**Background**

Integrators who build end-of-line packing cells need a floor-standing palletizing robot arm. It stacks sacks, crates and whole layers from a conveyor onto pallets all round it. A specialist robot maker will sell it through regional dealers, who unload, install and service it with ordinary workshop equipment. About 400 will be built a year.

**Goals**

- Carry 300 kg, gripper included, at 3,150 mm from the slewing centre to the tool's centre line.
- Keep the load level throughout, and turn it about the vertical.
- Serve every direction round the foot, with no dead sector.
- Slew a full load at 85°/s or more.
- Return to a taught point within ±0.5 mm.
- Carry another 40 kg of valves and pipes on the arm.
- Pass a 50 mm suction hose through the tool face.

**Constraints**

- Tool face: ISO 9409-1-160-11-M12.
- Floor: 30 mm steel plates, already tapped for eight M24 bolts. These sit in four pairs, 472 mm from the centre on each side and 210 mm apart. Two 20 mm pins stand 480 mm left and right of the centre.
- Nothing fixed may stand more than 800 mm from the slewing centre, cables unplugged.
- Mass: at most 2,400 kg. A 3.5 t truck with forks of 125 x 50 x 1,200 mm must lift the complete arm.
- Supply: 400 V and 13.5 kW from a separate cabinet, through one power cable and one signal cable.
- Protection IP65, for dusty halls that are hosed down.
- The load must stay up when power fails. If the control fails, slewing and the arm's main movements must be halted mechanically.
- Manufacturing cost: about €30,000 without the cabinet.

# The design

**What 300 kg at 3,150 mm asks for**

The load weighs 2.94 kN. The worst pose is the arm stretched out level. Slewing is a matter of inertia: the load alone is 300 x 3.15² = 2,980 kg m², and the arm adds about as much again.

**Keeping the load level**

1. **Five driven axes: slew, shoulder, elbow, tilt and flange.** The usual alternative to a tilt drive is a pair of parallelogram rods. But the forearm's slope runs from -31° to 140°, or 171°, so a parallelogram would come within 4.5° of its dead points. With a 150 mm lever, the 1.1 kNm at the tilt axis would then load a rod with 1.1 / (0.15 x sin 4.5°) = 93 kN. A fifth motor is the smaller evil.

2. **The reach is 500 + 1,300 + 1,050 + 300 mm.** With the shoulder 500 mm ahead of the slewing axis, the load's lever there is 2.65 m instead of 3.15 m. The link arm stands beside the forearm, so the elbow folds to 155° and the load stays in the slewing axis's plane.

**Holding the arm up on 13.5 kW**

3. **A counterbalance carries most of the shoulder's load.** The load gives 2.94 x 2.65 = 7.8 kNm and the arm about as much, 15.6 kNm together. At 91°/s that alone would take 25 kW. It would also ask 15.6 / 209 = 75 Nm of a motor that gives 48 Nm at stall.

4. **The counterbalance is a hydraulic pull cylinder on nitrogen accumulators.** Bore 70 and rod 40 leave 2,592 mm², which pulls 42 kN at 160 bar and 52 kN at 200 bar. With the arm level, about 49 kN on a 191 mm lever takes off 9.4 kNm. The drive keeps 6.2 kNm. At 10° below level the lever is 180 mm, which leaves it the most, about 6.3. A coil spring with the same flat curve over the 293 mm stroke would need about 1.2 m of preload travel.

**Torque at each axis**

5. **Two motor sizes serve five axes**, which helps the cost aim: three of 48 Nm at stall and two of 16 Nm. Each drives a bought cycloidal reducer with its own main bearings.

- Slew: the reducer gives 7 kNm rated and 17.5 peak. At peak, 17.5 / 5.9 = 3 rad/s², so 85°/s takes about half a second.
- Shoulder: needs 6.3 kNm; reducer 8.5 rated, 22.5 peak; motor 48 x 209 = 10.0 kNm.
- Elbow: needs about 6 (load 2.94 x 1.35 = 4.0, arm about 2); reducer 7 rated, 17.5 peak; motor 9.6.
- Tilt: needs about 1.1 (load 2.94 x 0.3 = 0.9, wrist about 0.2); reducer 1.6 rated, 4 peak; motor 2.1.
- Flange: reducer 0.98 rated, 2.45 peak; motor 1.6. A 300 kg layer of 1.2 x 0.8 m has 52 kg m², so rated torque gives 19 rad/s².

The slewing bearing also carries about 21 kNm of tilt at full reach. The reducer's maker must confirm that.

6. **Screws clamp the reducers, and pins clock them.** Eighteen M16 on a 156 mm radius hold the shoulder by friction: 18 x 130 kN x 0.156 x 0.15 = 55 kNm against 22.5. At the tilt axis, twelve M10 hold 4.8 kNm against 4. That is tight, so three diamond pins share the torque, and a hard steel ring spreads the screw heads' pressure over the aluminium.

**Iron below, aluminium beyond the elbow**

7. **Base, column and link arm are ductile iron; forearm and wrist are A356-T6.** Iron is 2.6 times as dense, and everything past the elbow loads two drives. At mid-length the link arm carries about 10 kNm on a hollow section some 344 x 247 mm with walls mostly 20 mm thick. That makes only about 5 MPa, so stiffness and pouring govern there. The root, cut open for the cylinder, is still to be worked out, with fatigue. Welded boxes would need no patterns, but at 400 a year castings repay theirs: ribs, motor seats and stop lugs come in one piece.

**A full circle with cables inside**

8. **Slew and flange reducers are hollow, with their motors beside the axis.** An outside cable loop would have to wrap 370°. The harness rises through a 110 mm bore instead, and 0.67 m of it takes ±185°, or 276° a metre. The flange's bore of 60 mm passes the suction hose.

9. **The spur gears are hobbed and induction-hardened, their flanks not ground**, for cost. Their 0.12 mm of tooth play becomes 0.12 / 160.5 / 42.6 x 3,150 = 0.06 mm at full reach.

10. **A trailing stop limits slewing.** A fixed stop would end the travel short of a full circle. So a cam under the column drags a loose ring, whose nose meets a buffer at 188°. Shoulder and elbow have buffers 3° beyond their travel, each backed by a cast lug. The lugs are meant for four times the drives' peak torque.

**Standing on the plates, riding on forks**

11. **Four feet take the tapped plates' bolts.** Even 35 kNm of tilt in hard braking pulls only 35 / 0.98 / 2 = 18 kN on a bolt, against a proof load of 212 kN.

12. **Two fork pockets run straight through the base**, 200 x 68 mm, with 560 mm between their middles. They leave the forks 75 mm of room across and 18 mm in height. Sling eyes would put the tackle in the folded forearm's way.

13. **The connector box lies across the rear**, shallow along the radius, so its farthest point, the signal socket, ends 705 mm from the centre.

**Making**

- Base, column, link arm: sand-cast with cores, milled, painted.
- Forearm, wrist housing: sand-cast, T6, milled. Screw threads are deep, because aluminium is soft.
- Connector box: sand-cast aluminium, with a laser-cut lid on a cord gasket.
- Gears, tool flange: turned from tempered 42CrMo4.
- Cylinder: drawn tube welded between milled ends, with its bore ground after welding.
- Drum, straps, brackets, console: laser-cut sheet, rolled or folded.
- Stop cam: milled C45. Drag ring, thrust ring: laser-cut wear plate.
- Liners, pivot pins, piston, gland, piston rod, spacer, posts: turned.
- Bought: motors, reducers, bearings, seals, accumulators, valves, buffers, cable clamps, connectors.

**Assembly and service**

1. Set the base on a stand open from below. Fit liner, buffers, drag ring, rear drum shell and connector box.
2. Bolt slew reducer and cam to the column, lower it, screw it from below, and fit its motor.
3. Hang the link arm, on the hoist until its motor is in, then the forearm, which brings its own motor. The brake is in the motor, so taking one off for service also needs the link slung, and at the shoulder tied down too, against the counterbalance's pull.
4. Build the wrist on a bench and bolt it on.
5. Fit the counterbalance on its pins, then pump in the oil.
6. Pull in the harness: through the base, under the counterbalance, up the link arm and along the forearm. Close box and drum.
7. Fill the gears with oil and zero each axis with a sprung gauge on its notch.
8. Fold the arm and take it away by its fork pockets.

**Check against the brief**

- 300 kg at 3,150 mm: met for static torque at every axis, with the load centred below the flange. The slewing bearing's tilt is to be confirmed.
- Level load: met while the forearm slopes between -31° and 140°; the control bars other poses. Turning about the vertical: met, ±350° at the flange.
- Full circle: met, 370°.
- Slewing at 85°/s: top speed 97.5°/s; the loaded run-up is to be tested.
- ±0.5 mm: to be tested. The slewing spur gears use 0.06 mm. At full reach 0.5 mm is 0.55 arcminutes, so the reducer's maker must state its lost motion.
- 40 kg on the arm: met at the shoulder, not shown at the elbow. At the outermost boss it adds 1.0 kNm to the shoulder's 6.3, of 8.5 rated, and 0.4 to the elbow's 6, of 7. The forearm's and wrist's share of that 6 is estimated and must be worked out.
- Tool face: met, eleven M12 on 160 mm. Floor plates: met, bolts at 472 mm and pins at 480. Hose: met, 60 mm clear, for walls under 5 mm.
- 800 mm: met, 705 mm.
- 2,400 kg: met, 2,150 kg.
- 3.5 t truck: the folded arm's centre of mass lies an estimated 850 mm ahead of the fork heels, equal to about 2.9 t at the usual 500 mm if the truck's front axle is 500 mm behind the heels. To be tested.
- 13.5 kW: missed at full speed and reach. The shoulder alone takes 6.2 x 1.59 = 9.9 kW, above its motor's rated 8.2 kW. With the elbow's 9.3 that makes 19.2 kW, and slewing at peak torque takes 17.5 x 1.48 = 26 kW at 85°/s. The cabinet's control must cap the sum; that limit isn't in the model yet, and is then to be tested.
- One power and one signal cable: met, besides an earth lead to the base.
- IP65: to be tested.
- Power failure: each motor has a brake; holding is to be tested. The tilt's must hold 1,100 / 133 = 8.3 Nm, which its data must show. If the nitrogen is lost, the shoulder sees all 15.6 kNm, so the gauge belongs in the service round. With the 40 kg of valves and pipes that is 16.6 / 209 = 79 Nm at the motor. A brake that only matched the motor's 48 Nm would slip, so the three 48 Nm motors have brakes of 100 Nm, which hold it by themselves. These are 46 mm long and lie in the room behind the rear bearing; the motors' maker must confirm that they fit the length of 315 mm.
- Mechanical halt: missed. Stops are there for slew, shoulder and elbow, but they are not sized to survive a hit at full speed and load unharmed, and a buffer is renewed after any hit. A loaded slew at 97.5°/s brings 5.9 x 1.7² / 2 = 8.5 kJ. At the 4 x 17.5 / 0.345 = 203 kN that its lugs are meant for, an even push would take 42 mm to halt that. Polyurethane, whose force climbs from nothing, takes about twice as much, and the buffer is only 60 mm long. So before release all three stops must be reworked to halt their worst hit, with the drive's own spin and push on top, even if they are spoilt by it. To be worked out are the worst hit at each axis, the buffers' stroke and force, and the strength of lugs, dogs, cam and drag ring. Longer buffers may cost some travel, of which the slew can spare only 10°. The reworked stops are then to be tested; the model doesn't have them yet. Tilt and flange have no stops.
- €30,000: not costed; reducers, motors and castings must be quoted before release. Two motor sizes, unground gear flanks and sand castings serve it.
- Ordinary workshop equipment: open. Truck, hoist and hand tools do most, but the counterbalance needs a 160 bar oil pump and a 120 bar nitrogen set. The buyer must say whether dealers have them.

design.py (build123d, millimetres) builds the pieces and their assembly, and ends with product, the parts list, where each made piece names the folder of its shop programs. Its other words: bodies: what moves as one, the first standing still; joins: how the copies of a body hold; joints: a tree, each at 0 in the pose drawn; stops: copies that meet at the end of a range; loops: pins that close a linkage; couples: gears, screws, belts and cables; followers: pushed along until they touch; springs: their two ends; order: each copy with the way it comes from, and how far; show: about six seconds of the product at work; stands: false if it is held, hung or bolted down; mounted: what a wall, door or bench holds; pushed: stays until it is moved on; yearly: how many are made in a year; spec: the ratings, loads, sizes and flows of such a product; drives: what moves each axis; tools: tool points with their payload; harnesses: wires and cables with their ends, holds and runs, cut to length. Part 1 of 4:

FILE: design.py
"""Five-axis palletizing robot: 300 kg payload, 3150 mm reach."""
import functools
import math
from bisect import bisect
from collections import namedtuple
from itertools import accumulate

from build123d import *


# ---------------------------------------------------------------- axes and pose
SHOULDER_X, SHOULDER_Y = 500, 1045
LINK_LENGTH, FOREARM_LENGTH, WRIST_LENGTH, FLANGE_DROP = 1300, 1050, 300, 258
A1, A2, A3 = 54, -120, 94
PITCH_ANGLE = A2 + A3  # the forearm's slope, downward; axis 4 takes it out again
A1_RANGE, A2_RANGE, A3_RANGE, PITCH_RANGE, A5_RANGE = 185, (-130, 20), (0, 155), (-31, 140), 350
OVERTRAVEL = 3  # the buffers stand this far beyond the controller's limits
A2_ZEROED, A3_ZEROED = -90, 90  # the pose in which the gauge pins find their notches; the other axes then stand at 0

MOUNT = Pos(0, 0, 30)  # the feet stand on the site's tapped steel floor plates, which are this thick and are left out
# The base has x to its front and z up. Every other link has x along it, y up and z along its hinge, toward the counterbalance.
BASE = MOUNT * Rot(0, 0, -A1)
COLUMN = MOUNT * Rot(90, 0, 0)
SHOULDER, ELBOW, TIP = Pos(SHOULDER_X, SHOULDER_Y), Pos(LINK_LENGTH, 0), Pos(FOREARM_LENGTH, 0)
LINK = COLUMN * SHOULDER * Rot(0, 0, -A2)
FOREARM = LINK * ELBOW * Rot(0, 0, -A3)
WRIST = FOREARM * TIP * Rot(0, 0, PITCH_ANGLE)
UP, DOWN, FLIP, AHEAD, BACK = Rot(-90, 0, 0), Rot(90, 0, 0), Rot(180, 0, 0), Rot(0, 90, 0), Rot(0, -90, 0)  # turn z to +y, -y, -z, +x, -x

# ---------------------------------------------------------------- standard sizes and kinds of feature
THREAD_PITCH = {3: 0.5, 4: 0.7, 5: 0.8, 6: 1, 8: 1.25, 10: 1.5, 12: 1.75, 14: 1.5, 16: 2, 18: 1.5, 20: 2.5, 22: 1.5, 24: 3, 25: 1.5}  # M14, M18, M22 and M25 are the fine threads of ports and plugs
TAP_DRILL = {3: 2.5, 4: 3.3, 5: 4.2, 6: 5, 8: 6.8, 10: 8.5, 12: 10.2, 14: 12.5, 16: 14, 18: 16.5, 20: 17.5, 22: 20.5, 24: 21, 25: 23.5}
CLEARANCE = {3: 3.4, 4: 4.5, 5: 5.5, 6: 6.6, 8: 9, 10: 11, 12: 13.5, 16: 17.5, 20: 22, 24: 25}
HEAD = {3: (5.5, 2.5), 4: (7, 3), 5: (8.5, 4), 6: (10, 5), 8: (13, 6), 10: (16, 8), 12: (18, 10), 16: (24, 14), 20: (30, 17)}  # ISO 4762: head, key
STOCK, LEAD_IN, TOOLING_HOLE, PRESS, SLIP = 4, 1, 6.6, 0.04, 0.06
BEARING_PRESS, LIP_PRELOAD, RIB_GRIP = 0.03, 0.7, 0.5  # an N7 seat; how far a seal's lip and a plug's ribs are squeezed
CORD, GROOVE_DEPTH, GROOVE_WIDTH = 3, 2.35, 4  # O-rings, ISO 3601
FOOTED = (Align.CENTER, Align.CENTER, Align.MIN)

Drilling = namedtuple("Drilling", "at d depth tap tap_depth", defaults=(0, 0))  # runs down the z of its place
Seat = namedtuple("Seat", "at d height fit island lead", defaults=(False, 0, 45))  # a round machined floor and its wall; a fit has a lead-in at this angle
Pad = namedtuple("Pad", "at length width height")  # a machined oblong floor
Flat = namedtuple("Flat", "at span")  # milled with the cutter's side, as where the ingate was: its x faces outward, and it runs up its z
PAD_CORNER = 11
DOWEL_D, DOWEL_FIT = 10, 0.02  # tight in the casting, free in the reducer
DIAMOND = (0.4, 0.75)  # half diagonals of the rhombus that relieves a diamond pin's head, in diameters; it leaves two lands of 0.3
DOWEL_UNDERCUT = (1, 0.2)  # width and depth, under a locating pin's head
RING_STRETCH = 1.02  # of an O-ring in an outside groove, ISO 3601-2


def z(height):
    return Pos(0, 0, height)


def turn(angle):
    return Rot(0, 0, angle)


def pilot(r):
    """The radius of a spigot that slides into a bore of this radius."""
    return r - round(0.04 + r / 4000, 2)


def polar(r, angle):
    return r * math.cos(math.radians(angle)), r * math.sin(math.radians(angle))


def ring_of(count, r, start=0):
    return [turn(start + k * 360 / count) * Pos(r, 0) for k in range(count)]


def on(frame, places, then=Pos()):
    return [frame * place * then for place in places]


def tapped(places, d, depth, under=0):
    return [Drilling(p * z(-under), TAP_DRILL[d], depth + 3 * THREAD_PITCH[d], d, depth) for p in places]


def plain(places, d, depth, over=0):
    return [Drilling(p * z(over), d, depth + over) for p in places]


def counterbored(places, m, depth, through_all):
    """The counterbores and the clearance holes of screws whose heads bear at these places."""
    return plain(places, HEAD[m][0] + 2, 0, depth), plain(places, CLEARANCE[m], through_all)


def faced(places, d, height=STOCK + 1):
    return [Seat(p, d, height) for p in places]


def sealed(place, d, height):
    """A bore that an O-ring slides into."""
    return Seat(place, d, height, True, lead=30)


def dowel_holes(places, d=DOWEL_D):
    return plain(places, d - DOWEL_FIT, d + 1)


# ---------------------------------------------------------------- end stops: a dog meets a buffer end on, and a cast lug stands behind the buffer
# The drives' peak torques press with 51 kN (axis 1), 75 kN (axis 2) and 68 kN (axis 3); lugs and dogs are meant for four times that, but their strength is still to be worked out. A buffer is renewed after a hit.
Buffer = namedtuple("Buffer", "d length")
ARM_BUFFER, BASE_BUFFER, BUFFER_STUD, BUFFER_STUD_LENGTH = Buffer(50, 50), Buffer(80, 60), 10, 15
ABUTMENT = [(STOCK, -25, 4), (STOCK, 27, 4), (-36, 21, 20), (-88, -40, 4), (-84, -54, 4)]  # behind the buffer's seat, and outward from its axis
DOG_END = 136  # the link arm's dogs reach down to here


def radial_face(r, angle, way, height):
    """A place on a face that lies along a radius; its x points round the axis, anticlockwise if way is 1."""
    return turn(angle) * Pos(r, 0, height) * turn(90 * way)


def buffer_seats(r, angles, height, buffer=ARM_BUFFER):
    """The seats of the two buffers between whose tips, at these angles, a dog swings."""
    return [radial_face(r, angle, way, height) * Pos(-buffer.length, 0) for angle, way in zip(angles, (1, -1))]


def buffer_flats(seats, buffer=ARM_BUFFER):
    return [Flat(seat * z(-buffer.d / 2 - 1), buffer.d + 16) for seat in seats]


def buffer_threads(seats):
    return tapped([seat * AHEAD for seat in seats], BUFFER_STUD, BUFFER_STUD_LENGTH + 3)


# ---------------------------------------------------------------- zeroing: a gauge on the cartridge pushes its sprung pin onto a vee on the other link of the joint, and finds its lowest point
LONG_GAUGE, SHORT_GAUGE, FLANGE_GAUGE, GAUGE_GAP = 80, 30, 21, 0.5  # from a cartridge's seat to its pin's tip, at rest; from there to the notch's face
NOTCH_PIN_D, NOTCH_PIN_LENGTH, NOTCH_DEPTH, NOTCH_PROUD = 8, 12, 1.5, 1.5


def gauge_hole(place, depth):
    return Drilling(place, TAP_DRILL[8], depth, 8, 14)


def notch_under(gauge, reach):
    return gauge * z(-reach - GAUGE_GAP)


def notch_holes(places):
    return plain(places, NOTCH_PIN_D, NOTCH_PIN_LENGTH + 1)


# ---------------------------------------------------------------- reducers: z runs from the motor side to the output face
Reducer = namedtuple("Reducer", "length case_length flange_from flange_to flange_r body_r bore_r carrier_r crank_r sun_r hollow_r pins "
                                "case_circle case_count case_m out_circle out_count out_step out_m out_depth sunk inner_circle", defaults=(0,))
R1 = Reducer(185, 160, 40, 95, 285, 240, 220, 200, 135, 75, 65, 52, 262, 24, 16, 175, 6, 11, 16, 32, 0)
R2 = Reducer(170, 140, 85, 140, 262, 220, 202, 184, 100, 20, 0, 52, 241, 24, 16, 156, 6, 10, 16, 0, 0)
R3 = Reducer(160, 140, 45, 75, 220, 186, 174, 160, 87, 18, 0, 52, 203, 30, 12, 142, 6, 10.5, 16, 30, 0)
R4 = Reducer(96, 80, 46, 80, 122, 100, 91, 82, 46, 13, 0, 52, 111, 16, 8, 60, 3, 18, 10, 22, 0, 40)
R5 = Reducer(96, 106, 50, 106, 122, 100, 91, 82, 60, 42, 35, 80, 112, 12, 8, 70, 3, 30, 10, 22, 12)
THROW = 0.01  # a crank's eccentricity, as a share of the carrier's radius
RING_SETBACK, LINER_RING_SETBACK = 10, 4.5
THROUGH_HEADS = 18  # the shoulder's output screws pass through the carrier's posts, sunk this far


def case_circle(r):
    return ring_of(r.case_count, r.case_circle, 180 / r.case_count)


def output_circle(r):
    outer = [turn(60 + 120 * post + r.out_step * (k - (r.out_count - 1) / 2)) * Pos(r.out_circle, 0) for post in range(3) for k in range(r.out_count)]
    return outer + ring_of(3, r.inner_circle, 60) * bool(r.inner_circle)


def case_dowel(r):
    return Pos(-r.case_circle, 0, r.flange_from)


def output_dowels(r):
    """The spigot centres, so the dowels are diamond pins, relieved along the radius. One clocks each carrier; the three of axis 4 also share its torque with the screws' friction."""
    return on(z(r.length), {R4: ring_of(3, 73, 69), R5: ring_of(1, 56, 45)}.get(r, ring_of(1, r.out_circle)), FLIP)


# ---------------------------------------------------------------- motors: the flange face at z = 0, the shaft along +z (IEC 60072 flanges, with short shafts)
Motor = namedtuple("Motor", "square length flange notch spigot circle m shaft shaft_length key key_top end_m power_at signal_at stator_d rotor_d")
MAIN = Motor(192, 315, 15, 62, 180, 215, 12, 38, 72, 10, 22, 12, (-30, -215), (35, -280), 176, 122)  # its stall torque is 14 kPa over a rotor 145 long, which a shut motor bears without a fan
SMALL = Motor(155, 230, 12, 47, 130, 165, 10, 32, 42, 10, 19, 10, (-24, -185), (24, -185), 124, 78)
AIR_GAP, ROTOR_HOLES = 1, {MAIN: (6, 26, 40)}  # count, diameter and circle's radius of the holes that lighten a rotor's laminations
SPIGOT_LENGTH, SHAFT_SHOULDER, END_WASHER, KEY_PLAY = 8, 9, 4, 0.3
BRAKE_LENGTH = {MAIN: 46, SMALL: 33}  # without nitrogen in the counterbalance, the shoulder's brake holds 79 N m
SHAFT_SEAL = {MAIN: (44, 62, 8), SMALL: (38, 55, 7)}  # journal, seat and width of the lip seal in the spigot, which keeps the gear oil out of winding and brake
DRAW_SCREW, DRAW_DEPTH = {MAIN: 150, SMALL: 120}, 22  # it draws an input gear against the shaft's shoulder
Connector = namedtuple("Connector", "d thread height reach plug_length")
M40, M23 = Connector(46, 40, 34, 40, 90), Connector(28, 23, 22, 26, 64)


def motor_screws(motor):
    return on(z(-motor.flange), ring_of(4, motor.circle / 2, 45), FLIP)


# ---------------------------------------------------------------- spur stages of axes 1 and 5
Stage = namedtuple("Stage", "module pinion wheel width hub_d teeth_from teeth_to flange_r flange_t circle count m sunk")
G1 = Stage(3, 23, 107, 30, 58, 46, 80, 98, 12, 87, 8, 8, 0)
G5 = Stage(2, 33, 95, 18, 54, 29, 52, 60, 8, 52, 6, 6, 6)
# The tempered blanks are finish-hobbed, and only a skin is hardened, by induction, so that they don't warp. No machine here grinds flanks
WHEEL_GAP, BACKLASH = 2, 0.06  # on each gear: 0.06 mm at full reach
A1_OFFSET, A5_OFFSET = (g.module * (g.pinion + g.wheel) / 2 for g in (G1, G5))

# ---------------------------------------------------------------- base
DRUM_R, DRUM_SHEET, DRUM_FROM, DRUM_TO = 435, 2, 120, 545
SKIRT_R, SKIRT_LIFT, COLLAR_TOP = 516, 8, 150
FOOT_REACH, FOOT_WIDTH, FOOT_HEIGHT, FOOT_ROOT = 510, 304, 36, 404
# The skirt's four windows are the mouths of two fork pockets, which run straight from rear to front. The whole robot is lifted only by these, from the rear,
# on forks of 125 x 50 x 1200 (ISO 2328 class III), folded to its transport pose: axis 1 at 0, axis 2 at -130, axis 3 at 150, the flange level, no tool.
FORK_SPACING, FORK_POCKET_WIDTH, FORK_SILL, FORK_ROOF, FORK_CORNER = 560, 200, 32, 100, 12
BASE_DECK = FORK_ROOF + 26  # the deck is the pockets' roof; the forks bear on it from mouth to mouth
PEDESTAL_TOP, PEDESTAL_R, PEDESTAL_CEILING, PEDESTAL_GRIP, PILOT_DEPTH = 330, 230, 285, 42, 10
LINER1_D, LINER1_TRACK, LINER1_BORE, LINER1_FROM, LINER1_TO = 125, 120, 110, 290, 620
COLLAR1_D, COLLAR1_T, COLLAR_PLAY = 135, 5, 0.15  # a liner's collar is trapped under the reducer's carrier
BASE_PROFILE = [(0, SKIRT_LIFT), (SKIRT_R, SKIRT_LIFT), (SKIRT_R - 1, 30, 14), (452, DRUM_FROM, 12), (DRUM_R + 2, DRUM_FROM), (DRUM_R + 1, COLLAR_TOP), (410, COLLAR_TOP, 5),
                (406, BASE_DECK, 8), (303, BASE_DECK, 30), (PEDESTAL_R, PEDESTAL_TOP + PILOT_DEPTH + STOCK), (0, PEDESTAL_TOP + PILOT_DEPTH + STOCK)]
BASE_ROOM = [(0, -20), (484, -20), (483, 22, 20), (431, 94, 20), (284, 94, 40), (214, PEDESTAL_CEILING, 15), (LINER1_D / 2 - STOCK, PEDESTAL_CEILING), (LINER1_D / 2 - STOCK - 3, 390), (0, 390)]
TOWER_TOP, WEB_TOP = 385, 306  # four cast towers carry the buffers and the box; the stop cam passes over their webs
BOX_TOWER_X, BOX_TOWER_Y, BOX_TOWER = -340, 105, (84, 34)
BOX_FEET = [Pos(BOX_TOWER_X + x, side * BOX_TOWER_Y, TOWER_TOP) for side in (-1, 1) for x in (-23, 23)]
# Axis 1 turns more than once round: a cam on the column drags the nose of a loose ring along until this meets a buffer
CAM_INNER, CAM_OUTER, CAM_HALF, CAM_HEIGHT, CAM_DOWEL_D = 244, 300, 27, 89, 20
DRAG_SEAT, DRAG_SPIGOT_R, DRAG_PLAY, DRAG_R, DRAG_T, NOSE_REACH, NOSE_HALF = 329, 214, 0.3, 241, 25, 385, 9
BASE_STOP_R, DRAG_SWING = 345, A1_RANGE + OVERTRAVEL - 180 + CAM_HALF + NOSE_HALF
BASE_BUFFERS = buffer_seats(BASE_STOP_R, (-DRAG_SWING - NOSE_HALF, DRAG_SWING + NOSE_HALF), DRAG_SEAT + DRAG_T / 2, BASE_BUFFER)
BUFFER_TOWER, BUFFER_WEB = (58, 82), (44, 130)  # round the axis and along the radius
A1_GAUGE_R, A1_GAUGE_ANGLE, A1_GAUGE_SEAT, NOTCH_POST_D, NOTCH_POST_SPIGOT = 375, 67, 588, 28, 20
NOTCH_POST_AT, NOTCH_POST_HEIGHT = turn(A1_GAUGE_ANGLE) * Pos(A1_GAUGE_R, 0, TOWER_TOP), A1_GAUGE_SEAT - SHORT_GAUGE - GAUGE_GAP - TOWER_TOP
FOOT_FACE, ANCHOR_WASHER = FOOT_HEIGHT - 2, 6
ANCHORS = [turn(90 * k) * Pos(472, y, FOOT_FACE) for k in range(4) for y in (-105, 105)]
LOCATING_HOLES = plain(on(z(FOOT_HEIGHT), ring_of(2, 480, 90)), 20, FOOT_HEIGHT + 2)  # for the floor plates' round and flattened pins
BONDING_AT = Pos(-478, 0, FOOT_FACE)  # for the cabinet's 16 mm2 earth lead
DRUM_SCREW_ANGLES, DRUM_SCREW_Z = (-80, 0, 80), 135
STRAP_SHEET, STRAP_WIDTH, STRAP_SWEEP, STRAP_Z = 6, 40, 30, 515  # two straps close the drum's seams
DRUM_SCREWS = [turn(half + a) * Pos(DRUM_R, 0, DRUM_SCREW_Z) * AHEAD for half in (0, 180) for a in DRUM_SCREW_ANGLES]
STRAPS, STRAP_HOLES = [turn(-90), turn(90)], [turn(side * (90 - DRUM_SCREW_ANGLES[-1])) * Pos(DRUM_R, 0, STRAP_Z) * AHEAD for side in (-1, 1)]
STRAP_SCREWS = [turn(half + a) * Pos(DRUM_R, 0, STRAP_Z) * AHEAD for half in (0, 180) for a in DRUM_SCREW_ANGLES[::2]]
STRAP_THREADS = tapped(STRAP_HOLES, 6, STRAP_SHEET + 2, DRUM_SHEET)
R1_CARRIER, R1_DRAIN = z(PEDESTAL_TOP + R1.length) * FLIP, Pos(*polar(R1.crank_r, 120), R1.length)  # the drain is reached through the cable window
R1_OUT_SCREWS = on(R1_CARRIER * z(R1.length + PEDESTAL_GRIP), output_circle(R1))
BASE_SEATS = [*faced([z(PEDESTAL_TOP + PILOT_DEPTH)], 2 * PEDESTAL_R + 20), Seat(z(PEDESTAL_TOP), 2 * R1.carrier_r, PILOT_DEPTH, True),
              Seat(z(PEDESTAL_CEILING - 2), LINER1_D, PEDESTAL_TOP - COLLAR1_T - PEDESTAL_CEILING + 2, True), Seat(z(DRUM_FROM), 2 * DRUM_R + 36, 48, False, 2 * (DRUM_R - DRUM_SHEET) - 0.2),
              *faced([z(PEDESTAL_TOP - COLLAR1_T)], COLLAR1_D + 1, COLLAR1_T), *faced([BONDING_AT], 30), Seat(z(DRAG_SEAT), 2 * DRAG_R + 8, 12, False, 2 * DRAG_SPIGOT_R),
              *faced(ANCHORS, 60), Seat(z(PEDESTAL_TOP - PEDESTAL_GRIP) * FLIP, 2 * R1.out_circle + 34, STOCK, False, 2 * R1.out_circle - 34)]
BASE_PADS = [*(Pad(turn(90 * k) * Pos((FOOT_REACH + FOOT_ROOT) / 2, 0) * FLIP, FOOT_REACH - FOOT_ROOT + 16, FOOT_WIDTH + 16, STOCK + 1) for k in range(4)),
             *(Pad(Pos(BOX_TOWER_X, y, TOWER_TOP), BOX_TOWER[0] + 10, BOX_TOWER[1] + 10, STOCK + 1) for y in (-BOX_TOWER_Y, BOX_TOWER_Y)),
             Pad(NOTCH_POST_AT, NOTCH_POST_D + 6, NOTCH_POST_D + 6, STOCK + 1)]
BASE_FLATS = buffer_flats(BASE_BUFFERS, BASE_BUFFER)
BASE_REAMED = [*LOCATING_HOLES, *dowel_holes(on(R1_CARRIER, output_dowels(R1))), *plain([NOTCH_POST_AT], NOTCH_POST_SPIGOT, 32)]
BASE_TOOLING = plain([Pos(*polar(350, side * angle), BASE_DECK) for side in (-1, 1) for angle in (15, 45, 95, 135)], TOOLING_HOLE, 38)
BASE_GATE = Flat(turn(180) * Pos(FOOT_REACH - 3, 0, STOCK), FOOT_WIDTH)
BASE_HOLES = [*plain(ANCHORS, CLEARANCE[24], FOOT_HEIGHT), *plain(on(z(PEDESTAL_GRIP), R1_OUT_SCREWS, FLIP), CLEARANCE[16], PEDESTAL_GRIP + 2),
              *tapped(DRUM_SCREWS, 6, 13, DRUM_SHEET), *tapped(BOX_FEET, 10, 20), *buffer_threads(BASE_BUFFERS), *tapped([BONDING_AT], 8, 15), *plain([R1_CARRIER * R1_DRAIN * FLIP], 25, 50)]

# ---------------------------------------------------------------- cable clamps and their brackets
TRUNK_D, CONDUIT_D, LINE_D, PAIR_D = 35, 48, 18, 18
CLAMP_WALL, CLAMP_TAB, CLAMP_WIDTH, CLAMP_REACH = 5, 8, 24, 10
BRACKET_SHEET, BRACKET_BEND = 8, 10
Angle = namedtuple("Angle", "foot width holes leg clamp")  # the foot lies along +x; the leg rises at x = 0, its corners given as (y, z)
GUARD = Angle(60, 72, [(46, -20), (46, 20)], [(36, 95, 10), (-55, 152, 10), (-210, 152, 10), (-243, 85, 10), (-223, 40, 5), (-36, 40, 4)], (-150, 112, 180))
WRIST_ANGLE = Angle(84, 56, [(46, 10), (70, 10)], [(28, 72, 8), (-28, 72, 8)], (12, 54, 115))


def through(clamp, d):
    """The middle of a clamp's ring; its x runs along the cable."""
    return clamp * Pos(0, d / 2 + CLAMP_WALL + CLAMP_REACH, d / 2 + CLAMP_WALL)


def clamp_hole(place):
    return tapped([place], 8, BRACKET_SHEET + 3)


def foot_screws(angle):
    return [Pos(*hole, BRACKET_SHEET) for hole in angle.holes]


def leg_seat(angle, inside=True):
    y, height, swing = angle.clamp
    return Pos(BRACKET_SHEET * inside, y, height) * Rot(swing, 0, 0) * (AHEAD * turn(90) if inside else BACK * turn(-90))


# ---------------------------------------------------------------- column
RIM_R, RIM_FROM, RIM_TO = 437, 549, 572
DECK, CHAMBER_TOP = 607, 572
SEAL1_D, SEAL1_WIDTH, SEAL1_SEAT = 150, 12, 586  # DIN 3760
RING_R, RING_FACE, RING_BACK, MOTOR_FACE, MOTOR_PAD_R = 266, 115, -15, -30, 138
PIVOT, PIVOT_FACE, BALANCE_PLANE = (-405, 826), 300, 350
PIN_D, PIN_DEPTH, PIN_PLAY, END_PLAY = 50, 90, 0.02, 0.2
BEARING_D, BEARING_WIDTH, BEARING_LAND = 80, 40, 31  # SL04 5010-PP; the land lies between its snap rings
# Level sections: height, rear, front, far side, near side, fullness (near, far).
COLUMN_ROWS = [(560, -428, 428, -428, 428, (2, 2)), (582, -410, 412, -405, 400, (2, 2)), (612, -378, 402, -360, 335, (2, 2)), (650, -350, 428, -300, 235, (2.3, 2)),
               (700, -358, 505, -255, 150, (3, 2.1)), (760, -440, 588, -220, 116, (5, 2.2)), (830, -490, 660, -190, 110, (7, 2.2)), (890, -455, 705, -165, 110, (7, 2.2)),
               (950, -280, 725, -140, 110, (7, 2.2)), (1030, -70, 735, -110, 110, (7, 2.2)), (1110, 110, 725, -80, 110, (7, 2.2)), (1190, 250, 685, -50, 108, (7, 2.2)),
               (1255, 380, 620, -25, 105, (7, 2.2))]
COLUMN_ROOM = [(595, -340, 365, -200, 290, 2), (620, -322, 375, -200, 232, 2.2), (665, -318, 410, -200, 148, 2.8), (730, -360, 500, -200, 96, 4), (830, -455, 620, -200, 80, 5),
               (890, -370, 670, -200, 80, 6), (950, -195, 690, -200, 80, 6), (1030, 10, 700, -200, 80, 6), (1110, 180, 690, -200, 80, 6), (1180, 300, 660, -200, 80, 6)]
COLUMN_POCKETS = [[(-600, 603), (165, 603, 25), (165, 1400), (-600, 1400)], [(193, 603, 15), (290, 603, 15), (440, 950), (440, 1400), (193, 1400)],
                  [(320, 603, 12), (368, 603, 12), (410, 675, 40), (576, 780), (690, 950), (470, 950)]]
FRONT_WALL, FRONT_WALL_EDGE = [(340, 603), (760, 603), (760, 950), (480, 950)], -66
LIFTING_PAD = SHOULDER * Pos(0, RING_R + 3, 50) * UP  # for an eyebolt that hoists the column alone in assembly; the whole robot goes by the base's fork pockets
REST, REST_STUB = Pos(0, 650, -RIM_R - 1) * FLIP, Pos(0, 590, 17 - RIM_R) * UP  # the casting lies on this lug, which is milled off last
STOP_LUG = [(240, 38), (320, 36, 6), (320, 70, 20), (195, 168)]
R1_CASE = Pos(0, PEDESTAL_TOP + R1.length) * DOWN
R1_SEAT = PEDESTAL_TOP + R1.length - R1.flange_from
TURNTABLE = [(0, R1_SEAT - STOCK), (292, R1_SEAT - STOCK), (294, RIM_FROM), (RIM_R, RIM_FROM, 3), (RIM_R, RIM_TO, 10), (400, RIM_TO + 6), (200, RIM_TO + 11), (0, RIM_TO + 11)]
TURNTABLE_RELIEF = [(293, 520), (296, 578, 12), (340, 574), (408, 553), (410, 520)]
CHAMBER = [(0, 440), (R1.body_r - STOCK, 440), (R1.body_r - STOCK, CHAMBER_TOP, 6), (84, CHAMBER_TOP), (83, SEAL1_SEAT - 2), (61, SEAL1_SEAT - 2), (61, 640), (0, 640)]
CAM_AT, CAM_SCREWS = R1_CASE * z(R1.flange_to) * turn(180), on(z(CAM_HEIGHT), [*case_circle(R1)[-2:], *case_circle(R1)[:2]])  # four of the case's screws pass through the cam
CAM_DOWELS = [Pos(*polar(R1.case_circle, angle)) * turn(90) * FLIP for angle in (-15, 15)]  # a round dowel takes the blow; a diamond pin, relieved toward it, keeps the cam from turning
CAM_HOLES, CAM_REAMED = plain(CAM_SCREWS, CLEARANCE[16], CAM_HEIGHT + 1), dowel_holes(CAM_DOWELS, CAM_DOWEL_D)
R1_CASE_SCREWS = on(CAM_AT, case_circle(R1)[2:-2])
R2_REAR = RING_FACE - R2.flange_from
R2_CASE = SHOULDER * z(R2_REAR)
R2_CASE_SCREWS = on(SHOULDER * z(RING_BACK), case_circle(R2), FLIP)
MOTOR1, MOTOR2 = Pos(0, DECK, -A1_OFFSET) * DOWN * turn(-90), SHOULDER * z(MOTOR_FACE) * turn(180)
STOP_R, SHOULDER_DOG, SHOULDER_LUG_TOP = 301, (210, 224), 172  # the dog's faces, in degrees on the link arm
SHOULDER_BUFFERS = on(SHOULDER, buffer_seats(STOP_R, (SHOULDER_DOG[0] - A2_RANGE[1] - OVERTRAVEL, SHOULDER_DOG[1] - A2_RANGE[0] + OVERTRAVEL), SHOULDER_LUG_TOP - ARM_BUFFER.d / 2))
A2_GAUGE_R, A2_GAUGE_ANGLE, A2_GAUGE_SEAT, GAUGE_EAR = 295, 45, 95, 68
PIN_LOCK_AT, PIN_LOCK_GROOVE = 16, (13, 3)  # a set screw enters a groove near the rear pin's inner end
PIN_LOCK = Pos(*PIVOT, PIVOT_FACE - PIN_DEPTH + PIN_LOCK_AT) * BACK
TRUNK_CLAMP = Pos(-120, 895, 38) * FLIP * turn(180)
DECK_CLAMP = Pos(-130, DECK + 8, -305) * UP * turn(15)
GUARD_AT, POST_AT, POST_D, POST_HEIGHT = Pos(-432, 582, 95) * Rot(1.5, 0, 0) * UP, Pos(5, 573, 416) * UP * turn(180), 22, 40
A1_GAUGE, A2_GAUGE = UP * turn(A1_GAUGE_ANGLE) * Pos(A1_GAUGE_R, 0, A1_GAUGE_SEAT), turn(A2_GAUGE_ANGLE) * Pos(A2_GAUGE_R, 0, A2_GAUGE_SEAT) * FLIP
COLUMN_PLUGS = [Pos(-150, DECK - STOCK, -80) * UP, *on(SHOULDER * z(RING_BACK - STOCK), ring_of(2, 180, 90), FLIP)]
COLUMN_SEATS = [*faced([R1_CASE * z(R1.flange_from)], 600), sealed(R1_CASE * z(-STOCK), 2 * R1.body_r, R1.flange_from + STOCK),
                *faced([SHOULDER * z(RING_FACE)], 2 * RING_R + 8), sealed(R2_CASE * z(-2), 2 * R2.body_r, R2.flange_from + 2),
                *faced([Pos(*PIVOT, PIVOT_FACE)], 130), Seat(Pos(*PIVOT, PIVOT_FACE - PIN_DEPTH), PIN_D, PIN_DEPTH, True),
                *faced([MOTOR2 * FLIP], 2 * MOTOR_PAD_R + 8), sealed(MOTOR2 * z(12) * FLIP, MAIN.spigot, 12), *faced([DECK_CLAMP], 50), *faced([POST_AT], 28, 20), *faced([A1_GAUGE], 32, 20),
                sealed(MOTOR1 * z(DECK - CHAMBER_TOP + 2) * FLIP, MAIN.spigot, DECK - CHAMBER_TOP + 2), *faced([Pos(0, SEAL1_SEAT) * DOWN], SEAL1_D + 6),
                Seat(Pos(0, SEAL1_SEAT + SEAL1_WIDTH) * DOWN, SEAL1_D, SEAL1_WIDTH, True), Seat(Pos(0, DECK) * DOWN, LINER1_D + 3, 10)]
COLUMN_PADS = [Pad(MOTOR1 * FLIP, MAIN.square + 20, MAIN.square + 20, STOCK + 1), Pad(REST_STUB, 220, 39, 160)]
COLUMN_TOOLING = plain([Pos(x, 540, side) * DOWN for x, side in ((-325, -130), (-250, -240), (-20, -370), (110, -335), (215, -285), (270, -235), (-240, 255), (-90, 340))], TOOLING_HOLE, 90)
COLUMN_RELIEFS, COLUMN_SPOT_FACES = plain(on(z(RING_FACE - RING_BACK), R2_CASE_SCREWS, FLIP), 23, 55, STOCK), faced(R2_CASE_SCREWS, 28)
COLUMN_GATE = Flat(SHOULDER * Pos(328, 52, 50) * FLIP, 70)
COLUMN_FLATS, COLUMN_REAMED = buffer_flats(SHOULDER_BUFFERS), dowel_holes([R1_CASE * case_dowel(R1), R2_CASE * case_dowel(R2)])
COLUMN_HOLES = [*tapped(R1_CASE_SCREWS, 16, 30, R1.flange_to - R1.flange_from), *tapped(on(CAM_AT, CAM_SCREWS), 16, 40, CAM_HEIGHT + R1.flange_to - R1.flange_from),
                *plain(R2_CASE_SCREWS, CLEARANCE[16], RING_FACE - RING_BACK + 2), *tapped([*on(MOTOR1, motor_screws(MAIN)), *on(MOTOR2, motor_screws(MAIN))], MAIN.m, 23, MAIN.flange),
                *buffer_threads(SHOULDER_BUFFERS), gauge_hole(A1_GAUGE, SHORT_GAUGE), gauge_hole(SHOULDER * A2_GAUGE, GAUGE_EAR), *tapped([PIN_LOCK * z(62)], 12, 41),
                *tapped([TRUNK_CLAMP, DECK_CLAMP, POST_AT], 8, 15), *tapped(on(GUARD_AT, foot_screws(GUARD)), 8, 16, BRACKET_SHEET),
                *tapped(COLUMN_PLUGS[:1], 18, 36), *tapped(COLUMN_PLUGS[1:], 18, 50), *tapped([LIFTING_PAD], 20, 30)]

# ---------------------------------------------------------------- link arm
LINK_PARTING, LINK_WALL, LINK_DRAFT = 245, 20, 4
# Sections along the arm: x, front, rear, inner face, outer face, fullness (outer, inner).
LINK_ROWS = [(-135, -236, 292, 205, 426, (8, 5)), (-10, -238, 292, 198, 432, (8, 5)), (100, -240, 266, 190, 441, (7, 5)), (217, -228, 238, 190, 449, (6.5, 5)),
             (345, -194, 209, 205, 456, (6, 5)), (560, -158, 186, 216, 463, (5.5, 5)), (780, -147, 179, 218, 457, (5.5, 5)), (1000, -150, 185, 218, 439, (6, 5)),
             (1150, -170, 193, 218, 422, (6, 5)), (1490, -189, 197, 218, 385, (6, 5))]
DISC_R, DISC_BACK, DISC_FACE = 272, 175, 254
HEEL, HEEL_R, HEEL_UNDER, HEEL_BOSS, CAP_SEAT, CAP_D, JOURNAL_D, PIN_END = (-35, 195), 85, 378, 324, 412, 116, 62, 297
HEEL_SEAT = BALANCE_PLANE - BEARING_WIDTH / 2 - END_PLAY  # the bearing's inner ring lies on it
LINK_SCOOP = [(-400, -400), (4, -400), (10, -235), (66, -8, 130), (-180, 209, HEEL_R), (150, 400), (-400, 400)]
LINK_FORK = [(-400, 0), (80, 0), (104, 230), (175, 400), (-400, 400)]
TOE_AT, TOE_FILLET = Pos(12, -228, DISC_FACE) * turn(166), 50  # the front wall runs out into the disc
BUTTRESS, BUTTRESS_FILLET = [(84, 205, 22), (120, 240, 10)], 20  # turns the rear wall's end inward, so that it stands on the disc
ELBOW_R, ELBOW_BACK, ELBOW_FLOOR = 189, 205, 284
ELBOW_OPENING = [(LINK_LENGTH, 0, 159), (1218, 20, 114)]
ELBOW_HUB = [(0, ELBOW_FLOOR), (122, ELBOW_FLOOR), (120, 306, 10), (90, 308, 4), (86, 320, 7), (0, 320)]
FLUTE_R, FLUTE_FLOOR, FLUTE_FROM, FLUTE_TO = 48, 450, 250, 930
LOAD_PADS = [Pad(Pos(200, 0, 436), 66, 146, 20), Pad(Pos(980, 0, 433), 66, 136, 20)]
R2_CARRIER, R3_REAR = z(R2_REAR) * turn(100), 60
R3_CARRIER = ELBOW * z(R3_REAR) * turn(32)
R2_OUT_SCREWS = on(R2_CARRIER * z(THROUGH_HEADS), output_circle(R2), FLIP)
R3_OUT_SCREWS = on(R3_CARRIER * z(ELBOW_FLOOR - R3_REAR), output_circle(R3))
ELBOW_STOP_R, ELBOW_DOG = 258, (142, 158)
A3_GAUGE_R, A3_GAUGE_ANGLE, A3_GAUGE_SEAT = 264, sum(ELBOW_DOG) / 2 + A3_ZEROED, DOG_END - NOTCH_PROUD - GAUGE_GAP - LONG_GAUGE
A3_GAUGE = turn(A3_GAUGE_ANGLE) * Pos(A3_GAUGE_R, 0, A3_GAUGE_SEAT) * FLIP
LINK_NOTCHES = [turn(A2_ZEROED) * notch_under(A2_GAUGE, LONG_GAUGE), ELBOW * turn(-A3_ZEROED) * notch_under(A3_GAUGE, LONG_GAUGE)]
CAP_CIRCLE = on(z(6), ring_of(6, 45))
CAP_SCREWS = on(Pos(*HEEL, CAP_SEAT), CAP_CIRCLE)
LINK_CLAMPS = [Pos(0, -52, 296) * turn(-14), Pos(1130, 57, 322) * turn(177)]
LINK_EARTH = Pos(0, 0, DISC_FACE + 18)
LINK_SEATS = [sealed(z(R2_REAR + R2.length) * FLIP, 2 * R2.carrier_r, R2_REAR + R2.length - DISC_BACK), *faced([ELBOW * z(ELBOW_BACK) * FLIP], 370),
              Seat(ELBOW * z(R3_REAR + R3.length) * FLIP, 2 * R3.carrier_r, R3_REAR + R3.length - ELBOW_BACK, True),
              Seat(ELBOW * z(ELBOW_FLOOR), 2 * R3.out_circle + 30, 46, False, 2 * R3.out_circle - 30), *faced(LINK_CLAMPS, 44),
              Seat(Pos(*HEEL, CAP_SEAT), CAP_D + 6, 45), Seat(Pos(*HEEL, HEEL_UNDER - 2), JOURNAL_D, CAP_SEAT - HEEL_UNDER + 2, True), Seat(Pos(*HEEL, PIN_END - 2), PIN_D, HEEL_SEAT - PIN_END + 2, None),
              *faced([Pos(*HEEL, HEEL_SEAT)], JOURNAL_D - 1), *faced([LINK_EARTH], 24)]
LINK_TOOLING = plain([Pos(*polar(226, angle), DISC_FACE) for angle in (132, 148)], TOOLING_HOLE, 60)
LINK_GATE = Flat(turn(180) * Pos(DISC_R - 2.5, 0, LINK_PARTING - 28), 90)
LINK_REAMED = [*dowel_holes([*on(R2_CARRIER, output_dowels(R2)), *on(R3_CARRIER, output_dowels(R3))]), *notch_holes(LINK_NOTCHES)]
LINK_HOLES = [*tapped(R2_OUT_SCREWS, 16, 32, R2.length - THROUGH_HEADS), *plain(R3_OUT_SCREWS, CLEARANCE[16], 66), *tapped(CAP_SCREWS, 8, 18, 6), *tapped(LINK_CLAMPS, 8, 15),
              *tapped([LINK_EARTH], 6, 11), *tapped([pad.at * Pos(0, y) for pad in LOAD_PADS for y in (-17, 17)], 8, 22)]

# ---------------------------------------------------------------- forearm
FOREARM_PARTING, FOREARM_WALL, FOREARM_R, TIP_R = 60, 14, 240, 155
# Sections along the arm: x, underside, top, far face, near face, fullness (near, far).
FOREARM_ROWS = [(-FOREARM_R, -240, 240, -26, 128, (6, 4)), (30, -236, 240, -27, 128, (6, 4)), (165, -188, 224, -40, 130, (5, 3)), (330, -120, 201, -60, 131, (4.5, 2.6)),
                (545, -88, 177, -35, 140, (4, 2.6)), (710, -96, 165, -8, 153, (3.6, 2.6)), (870, -132, 157, 18, 172, (3.2, 2.6)), (1000, -162, 153, 24, 184, (3, 3)),
                (FOREARM_LENGTH + TIP_R, -163, 152, 24, 184, (3, 3))]
R3_SEAT = R3_REAR + R3.flange_from
R3_CASE = z(R3_REAR)
R3_CASE_SCREWS = on(R3_CASE * z(R3.flange_to), case_circle(R3))
MOTOR3 = z(MOTOR_FACE)
ELBOW_CHAMBER = [(0, -80), (86, -80), (86, 6), (125, 6), (178, -4, 20), (R3.body_r - STOCK, 45), (R3.body_r - STOCK, R3_SEAT + STOCK), (220, R3_SEAT + STOCK), (221, 170), (0, 170)]
R4_REAR, CUP_R, CUP_FLOOR, POCKET_FLOOR = 11, 128, 103, 130
CUP_RELIEF = [(92, 80), (94, 122, 8), (121, 119, 5), (123, 80)]
TIP_POCKET = [(FOREARM_LENGTH, 0, 72), (975, 12, 36)]
R4_CARRIER = TIP * z(R4_REAR)
R4_OUT_SCREWS = on(TIP * z(POCKET_FLOOR), output_circle(R4))
THRUST_RING_R, THRUST_RING_BORE, THRUST_RING_T = 70, 52, 6  # spreads their preload over the aluminium
CORE_CAPS, CORE_CAP_D = [Pos(430, 50, -62) * FLIP, Pos(720, 42, -16) * FLIP], 70  # the elbow motor's cables leave by the first
LOAD_BOSSES = [Pos(548, 125, 139), Pos(533, 20, 142), Pos(850, 72, 171), Pos(840, -28, 170), Pos(1140, 18, 166)]
FOREARM_CLAMPS = [Pos(482, 42, 144) * turn(-22), Pos(908, 42, 181) * turn(172)]
ELBOW_PLATE_AT = z(124)
CABLE_WAY, CABLE_WAY_D = ELBOW_PLATE_AT * Pos(335, 114), 54  # they enter here; their plugs pass
ELBOW_PAD = Pad(ELBOW_PLATE_AT * Pos(271, 115), 198, 220, 12)
ELBOW_PLATE = [(230, 74, 8), (302, 74, 8), (302, 150, 20), (238, 258, 12), (188, 258, 12), (170, 205, 12), (230, 135, 20)]
ELBOW_PLATE_HOLES, ELBOW_PLATE_CLAMP = [Pos(250, 92, BRACKET_SHEET), Pos(284, 112, BRACKET_SHEET)], Pos(222, 238, BRACKET_SHEET) * turn(136)
ELBOW_PLATE_SCREWS = on(ELBOW_PLATE_AT, ELBOW_PLATE_HOLES)
ELBOW_LUG_TOP = 184
ELBOW_BUFFERS = buffer_seats(ELBOW_STOP_R, (ELBOW_DOG[0] + A3_RANGE[0] - OVERTRAVEL, ELBOW_DOG[1] + A3_RANGE[1] + OVERTRAVEL), ELBOW_LUG_TOP - ARM_BUFFER.d / 2)
A4_GAUGE, A4_GAUGE_LUG = Pos(TIP_R - 1, 0, 46) * AHEAD, [(CUP_R + 2, -16), (TIP_R + 2, -16, 4), (TIP_R + 2, 16, 4), (CUP_R + 2, 16)]
KEY_HOLE = Pos(1036, -111, 145)  # a key reaches the tilt reducer's screws through it
FOREARM_PLUGS = on(z(MOTOR_FACE), ring_of(2, 120, 90), FLIP)
FOREARM_SEATS = [Seat(z(R3_SEAT), 2 * R3.flange_r + 10, 26), sealed(z(R3_REAR - STOCK), 2 * R3.body_r, R3.flange_from + STOCK),
                 *faced([MOTOR3 * FLIP], 2 * MOTOR_PAD_R + 8, 12), sealed(MOTOR3 * z(12) * FLIP, MAIN.spigot, 12),
                 *faced([TIP * z(CUP_FLOOR) * FLIP], 2 * CUP_R - 4), Seat(TIP * z(R4_REAR + R4.length) * FLIP, 2 * R4.carrier_r, R4_REAR + R4.length - CUP_FLOOR, True),
                 *faced([TIP * z(POCKET_FLOOR)], 142), Seat(KEY_HOLE, 34, 32), *faced([*LOAD_BOSSES, *FOREARM_CLAMPS], 42, 8), Seat(CABLE_WAY * z(-14), CABLE_WAY_D, 14, True),
                 *faced(CORE_CAPS, 100, 8), *(Seat(cap * z(-30), CORE_CAP_D, 30, True) for cap in CORE_CAPS)]
UNDER_PLATE = [Pos(x, y, 134) for x, y in ((252, 128), (288, 85), (291, 129))]
FOREARM_ACCESS, FOREARM_TOOLING = plain(UNDER_PLATE, CLEARANCE[16], 50), plain([Pos(p.position.X, p.position.Y, -60) * FLIP for p in UNDER_PLATE], TOOLING_HOLE, 60)
FOREARM_GATE = Flat(turn(180) * Pos(FOREARM_R - 4, 0, FOREARM_PARTING - 46), 100)
FOREARM_FLATS = [*buffer_flats(ELBOW_BUFFERS), Flat(TIP * Pos(TIP_R - 1, 0, FOREARM_PARTING) * FLIP, 60)]
FOREARM_REAMED = dowel_holes([R3_CASE * case_dowel(R3), *on(R4_CARRIER, output_dowels(R4))])
FOREARM_HOLES = [*tapped(R3_CASE_SCREWS, 12, 33, R3.flange_to - R3.flange_from), *tapped(on(MOTOR3, motor_screws(MAIN)), MAIN.m, 23, MAIN.flange), *plain(R4_OUT_SCREWS, CLEARANCE[10], 26),
                 *buffer_threads(ELBOW_BUFFERS), *tapped(LOAD_BOSSES, 10, 14), *tapped(FOREARM_CLAMPS, 8, 15), *tapped(ELBOW_PLATE_SCREWS, 8, 17, BRACKET_SHEET),
                 *tapped(FOREARM_PLUGS, 18, 34), *plain([KEY_HOLE], 25, 48), gauge_hole(A3_GAUGE, GAUGE_EAR), gauge_hole(TIP * A4_GAUGE, SHORT_GAUGE)]

# ---------------------------------------------------------------- wrist
NOSE_R, WRIST_TOP, WRIST_MOTOR_FACE, FLANGE_T = 133, -81, -60, 22
MOTOR_WALL = 30  # the motors' screws end in it, short of the oil
R4_CASE = z(R4_REAR)
R4_SEAT = R4_REAR + R4.flange_from
R4_CASE_SCREWS = on(R4_CASE * z(R4.flange_to), case_circle(R4))
R5_REAR = -FLANGE_DROP + FLANGE_T + R5.length
R5_AT, R5_SEAT = Pos(WRIST_LENGTH, R5_REAR) * DOWN, R5_REAR - R5.flange_from
R5_CASE_SCREWS = on(R5_AT * z(R5.flange_to - R5.sunk), case_circle(R5))
R5_OUT_SCREWS = on(R5_AT * z(R5.length + 11), output_circle(R5))
MOTOR4, MOTOR5 = z(WRIST_MOTOR_FACE) * turn(-65), Pos(WRIST_LENGTH, WRIST_TOP, -A5_OFFSET) * DOWN * turn(180)
GEAR_CASE = [(WRIST_LENGTH, 0, NOSE_R), (WRIST_LENGTH, -A5_OFFSET, 106), (145, -16, 28)]  # in plan: x, z, radius
GEAR_ROOM = [(WRIST_LENGTH, 0, 94), (WRIST_LENGTH, -A5_OFFSET, 70), (160, -16, 18)]
GEAR_ROOM_FROM, GEAR_ROOM_TO = -156, WRIST_TOP - MOTOR_WALL
BRIDGE, BRIDGE_FAR, BRIDGE_NEAR = [(0, -10, 100), (-20, -166, 22), (170, -160, 25), (160, -18, 22)], -34, 16
LINER5_TRACK, SEAL5_D, SEAL5_WIDTH = 68, 85, 8  # DIN 3760
LINER5_D, LINER5_BORE, LINER5_LENGTH, COLLAR5_D, COLLAR5_T = 72, 60, 172, 78, 3
WRIST_PAD = Pad(Pos(268, -140, NOSE_R), 124, 112, STOCK + 1)
WRIST_ANGLE_AT = Pos(222, -92, NOSE_R) * turn(-90)
WRIST_CLAMP = Pos(238, WRIST_TOP + 2, 40) * UP * turn(90)
WRIST_PAD_HOLES = [Pos(x, y, NOSE_R) for x in (281, 304) for y in (-110, -170)]
WRIST_NOTCH, A5_GAUGE = notch_under(A4_GAUGE, SHORT_GAUGE), turn(-120) * Pos(R5.flange_r, 0, R5.length + 3.5) * AHEAD  # the flange's cartridge sits in the reducer's rim
WRIST_PLUGS = [turn(90) * Pos(R4.flange_r, 0, -18) * AHEAD, MOTOR4 * Pos(88, 0) * FLIP,
               Pos(362, WRIST_TOP + 2, 40) * UP, Pos(WRIST_LENGTH, R5_SEAT - 2, -165) * DOWN,  # each gear chamber is filled above and drained below
               Pos(302, -140, NOSE_R)]
WRIST_SEATS = [*faced([z(R4_SEAT), MOTOR4 * FLIP], 2 * R4.flange_r + 8), sealed(z(R4_REAR - STOCK), 2 * R4.body_r, R4.flange_from + STOCK), sealed(MOTOR4 * z(12) * FLIP, SMALL.spigot, 12),
               *faced([R5_AT * z(R5.flange_from)], 2 * R5.flange_r + 6), sealed(Pos(WRIST_LENGTH, GEAR_ROOM_TO + 2) * DOWN, 2 * R5.body_r, GEAR_ROOM_TO + 2 - R5_SEAT),
               *faced([MOTOR5 * FLIP], 216), sealed(MOTOR5 * z(MOTOR_WALL + 3) * FLIP, SMALL.spigot, MOTOR_WALL + 3), *faced([Pos(WRIST_LENGTH, WRIST_TOP) * UP], 110),
               Seat(Pos(WRIST_LENGTH, WRIST_TOP - SEAL5_WIDTH) * UP, SEAL5_D, SEAL5_WIDTH, True), Seat(Pos(WRIST_LENGTH, GEAR_ROOM_TO - 2) * UP, LINER5_TRACK + 4, MOTOR_WALL - 5)]
WRIST_GATE = Flat(turn(180) * Pos(R4.flange_r - 1, 0, -2), 60)

WRIST_TOOLING = plain([Pos(x, WRIST_TOP + 2, side) * UP for x, side in ((404, -72), (178, -94), (180, 42))], TOOLING_HOLE, WRIST_TOP - R5_SEAT + 5)
WRIST_REAMED = [*dowel_holes([R4_CASE * case_dowel(R4), R5_AT * case_dowel(R5)]), *notch_holes([WRIST_NOTCH])]
WRIST_HOLES = [*tapped(R4_CASE_SCREWS, 8, 23, R4.flange_to - R4.flange_from), *tapped(R5_CASE_SCREWS, 8, 23, R5.flange_to - R5.sunk - R5.flange_from),
               *tapped([*on(MOTOR4, motor_screws(SMALL)), *on(MOTOR5, motor_screws(SMALL))], SMALL.m, 20.5, SMALL.flange),
               *tapped(on(WRIST_ANGLE_AT, foot_screws(WRIST_ANGLE)), 8, 17, BRACKET_SHEET), *tapped(WRIST_PAD_HOLES, 8, 15), *tapped([WRIST_CLAMP], 8, 14), *tapped(WRIST_PLUGS, 18, 40)]
TOOL_R, TOOL_CIRCLE, TOOL_PILOT, TOOL_PILOT_DEPTH, TOOL_LIP, TOOL_SCREW_SEAT = 100, 160, 100, 8, 3, 11  # ISO 9409-1-160-11-M12
TOOL_HOLES = on(z(FLANGE_T), ring_of(12, TOOL_CIRCLE / 2, 15))
TOOL_COUNTERBORES, TOOL_BOLT_HOLES = counterbored(on(z(TOOL_SCREW_SEAT), output_circle(R5)), R5.out_m, FLANGE_T - TOOL_SCREW_SEAT, TOOL_SCREW_SEAT + 1)
TOOL_DOWEL, TOOL_THREADS = plain(TOOL_HOLES[:1], 12, 14), tapped(TOOL_HOLES[1:], 12, FLANGE_T + TOOL_LIP + 3.5)
TOOL_NOTCH = z(-R5.length) * notch_under(A5_GAUGE, FLANGE_GAUGE)
TOOL_REAMED = [*dowel_holes(on(z(-R5.length), output_dowels(R5))), *notch_holes([TOOL_NOTCH])]

# ---------------------------------------------------------------- counterbalance: x runs from the rear pivot to the heel pin
# Oil fills the rod's side of the piston. The accumulators hold 120 bar of nitrogen and are filled to 160 with the link arm upright; at the end of the stroke they reach 200.
# The rod then pulls with 42 to 52 kN and takes 9.4 of the 15.6 kN m that the level arm and its load put on the shoulder
HEEL_AT = (SHOULDER * turn(-A2) * Pos(*HEEL)).position - Vector(PIVOT)
PIN_TO_PIN = HEEL_AT.length
BALANCE = COLUMN * Pos(*PIVOT, BALANCE_PLANE) * turn(math.degrees(math.atan2(HEEL_AT.Y, HEEL_AT.X)))
TUBE_D, TUBE_BORE, TUBE_FROM, TUBE_LENGTH, TUBE_RECESS, WELD_GAP = 80, 70, 80, 360, 6, 0.2
EYE_R, EYE_WIDTH, EYE_NECK, COVER_CIRCLE, COVER_T = 75, 90, 96, 61, 8
BEARING_SHOULDER, SNAP_RING_ROOM, SNAP_GROOVE = 72, 94, 77.8
# The overhung rear pin leans under the pull, so its bearing aligns itself. The spacer nearly fills the eye's bore, and keeps the cylinder from rolling further than the bearing's seals follow.
REAR_BEARING_D, REAR_BEARING_WIDTH, REAR_BEARING_FACE, RACEWAY_R, SPACER_GAP = 90, 28, 58, 41, 0.3  # BS2-2210-2RS; the face is its inner ring's
CUP_SECTION, CUP_HEIGHT, RUNNING = 5, 8, 0.05  # U-rings, ISO 5597, and the gap behind them
HEAD_R, HEAD_LENGTH, ARM_FROM, ARM_REACH, ARM_WIDTH, ARM_CORNER, PASSAGE_AT, PASSAGE_D = 62, 70, 24, 170, 56, 8, 50, 12
HEAD_FROM = TUBE_FROM + TUBE_LENGTH - TUBE_RECESS
VESSEL_OFFSET, VESSEL_D, VESSEL_LENGTH = 138, 164, 285
GLAND_R, GLAND_T, GLAND_SPIGOT, GLAND_CIRCLE, BELLOWS_WALL, CUFF = 58, 18, 12, 47, 3.5, 13
BELLOWS_VENT = Drilling(Pos(0, -GLAND_R - BELLOWS_WALL, 22) * DOWN, 6, BELLOWS_WALL + 1)  # on the underside, behind a sieve
ROD_D, ROD_LENGTH, ROD_THREAD_DEPTH = 40, 500, 36
ROD_EYE_R, ROD_EYE_WIDTH, ROD_EYE_NECK, ROD_EYE_LENGTH = 62, 40, 56, 95
PISTON_LENGTH, PISTON_RECESS, PISTON_COUNTERBORE = 50, 16, 12
ROD_FROM = PIN_TO_PIN - ROD_EYE_LENGTH - ROD_LENGTH
PISTON_FROM = ROD_FROM + PISTON_RECESS - PISTON_LENGTH
SPACER_LENGTH = BALANCE_PLANE - REAR_BEARING_WIDTH / 2 - PIVOT_FACE
# The head has z along the cylinder and y up; its -x side faces outward.
VESSEL_PORTS = [Pos(0, y, ARM_FROM) * FLIP for y in (VESSEL_OFFSET, -VESSEL_OFFSET)]
SIDE_PORTS = [Pos(-ARM_WIDTH / 2, y, PASSAGE_AT) * BACK for y in (104, -92, -VESSEL_OFFSET)]
END_PORTS = [Pos(0, ARM_REACH, PASSAGE_AT) * UP, Pos(0, -ARM_REACH, PASSAGE_AT) * DOWN]
PORT_SEAL = 1.5  # a bonded ring under each fitting, DIN 3852 form A
GLAND_SCREWS, COVER_SCREWS = ring_of(8, GLAND_CIRCLE, 22.5), ring_of(4, COVER_CIRCLE, 45)
HEAD_HOLES = [*plain(END_PORTS, PASSAGE_D, ARM_REACH - 30), *tapped(END_PORTS, 18, 14), *(Drilling(p, TAP_DRILL[22], PASSAGE_AT - ARM_FROM, 22, 17) for p in VESSEL_PORTS),
              *(Drilling(p, TAP_DRILL[14], ARM_WIDTH / 2 - 2, 14, 13) for p in SIDE_PORTS)]
HEAD_SEATS = [Seat(z(-1), TUBE_BORE, HEAD_LENGTH + 1, True), Seat(z(TUBE_RECESS) * FLIP, TUBE_D + WELD_GAP, TUBE_RECESS, True)]
HEAD_THREADS, GLAND_HOLES = tapped(on(z(HEAD_LENGTH), GLAND_SCREWS), 8, 20), plain(on(z(GLAND_T), GLAND_SCREWS), CLEARANCE[8], GLAND_T + 1)
EYE_SOCKET, EYE_THREADS = Seat(Pos(TUBE_FROM, 0) * AHEAD, TUBE_D + WELD_GAP, TUBE_RECESS, True), tapped(on(z(EYE_WIDTH / 2), COVER_SCREWS), 5, 12)
ROD_THREADS, ROD_EYE_THREAD = tapped([FLIP, z(ROD_LENGTH)], 20, ROD_THREAD_DEPTH), tapped([Pos(ROD_EYE_LENGTH, 0) * AHEAD], 20, ROD_THREAD_DEPTH - 2)
CAP_HOLES, COVER_HOLES = counterbored(CAP_CIRCLE, 8, 8, 7), counterbored(on(z(COVER_T - 5), COVER_SCREWS), 5, 5, 4)
BREATHER_AT = Pos(TUBE_FROM - 9, -EYE_NECK / 2) * DOWN  # vents the room behind the piston
BREATHER = [*plain([Pos(TUBE_FROM, -20) * AHEAD], 6, 9), Drilling(BREATHER_AT, TAP_DRILL[10], 28, 10, 11)]
PIN_CAP_SKIRT, SPACER_NOSE, COVER_SPIGOT = 6, 3, (EYE_WIDTH - REAR_BEARING_WIDTH) / 2 - END_PLAY
REAR_PIN_END, PIN_CAP_GRIP = SPACER_LENGTH + REAR_BEARING_WIDTH + PIN_CAP_SKIRT + END_PLAY, 15
REAR_PIN_THREAD = tapped([z(REAR_PIN_END)], 16, 24)


def along_cylinder(x):
    return BALANCE * Pos(x, 0) * AHEAD


def pin_to_pin(a2):
    return ((SHOULDER * turn(-a2) * Pos(*HEEL)).position - Vector(PIVOT)).length


# ---------------------------------------------------------------- turned pieces: (radius, z) corners of the outside and of the bore, both with z rising
Turned = namedtuple("Turned", "outside bore grooves", defaults=((), ()))
Groove = namedtuple("Groove", "r middle way width depth", defaults=(GROOVE_WIDTH, GROOVE_DEPTH))  # way: 1 in a bore, -1 outside
CUP_GROOVE = (CUP_HEIGHT + 1, CUP_SECTION - RUNNING)


def shaft_step(r, start, end, first=0.5, last=0.5):
    return [*[(r - first, start)] * bool(first), (r, start + first), (r, end - last), *[(r - last, end)] * bool(last)]


def bore_step(r, start, end, first=0.5, last=0.5):
    return [*[(r + first, start)] * bool(first), (r, start + first), (r, end - last), *[(r + last, end)] * bool(last)]


def pinion_blank(stage, motor):
    seat = motor.shaft_length + 1
    recess = bore_step(motor.shaft / 2 + 4.5, seat, stage.teeth_to, 0) if stage.teeth_to > seat else []
    return Turned([*shaft_step(stage.hub_d / 2, SHAFT_SHOULDER, stage.teeth_from, last=0), *shaft_step(stage.module * (stage.pinion + 2) / 2, stage.teeth_from, stage.teeth_to, 0, 0)],
                  [*bore_step(motor.shaft / 2, SHAFT_SHOULDER, seat), *recess])


def wheel_blank(stage, reducer):
    return Turned(shaft_step(stage.module * (stage.wheel + 2) / 2, 0, stage.width, 0, 0), bore_step(reducer.sun_r, 0, stage.width))


def liner(d, track, bore, length, collar_d, collar_from, collar_t):
    """Only the press seat and the O-ring's land have the full size; the lip seal's track passes through the reducer untouched."""
    r, shank, collar_to = d / 2 + PRESS, track / 2 + 0.5, collar_from + collar_t - COLLAR_PLAY
    return Turned([*shaft_step(r, 0, collar_from, 1.5, 0), *shaft_step(collar_d / 2, collar_from, collar_to), (r, collar_to), (r, collar_to + RING_LAND), (shank, collar_to + RING_LAND + 3),
                   (shank, length - TRACK_LENGTH - 2), *shaft_step(track / 2, length - TRACK_LENGTH, length, 0, 1.5)], bore_step(bore / 2, 0, length, 1.5, 1.5))


RING_LAND, TRACK_LENGTH = 7, 45
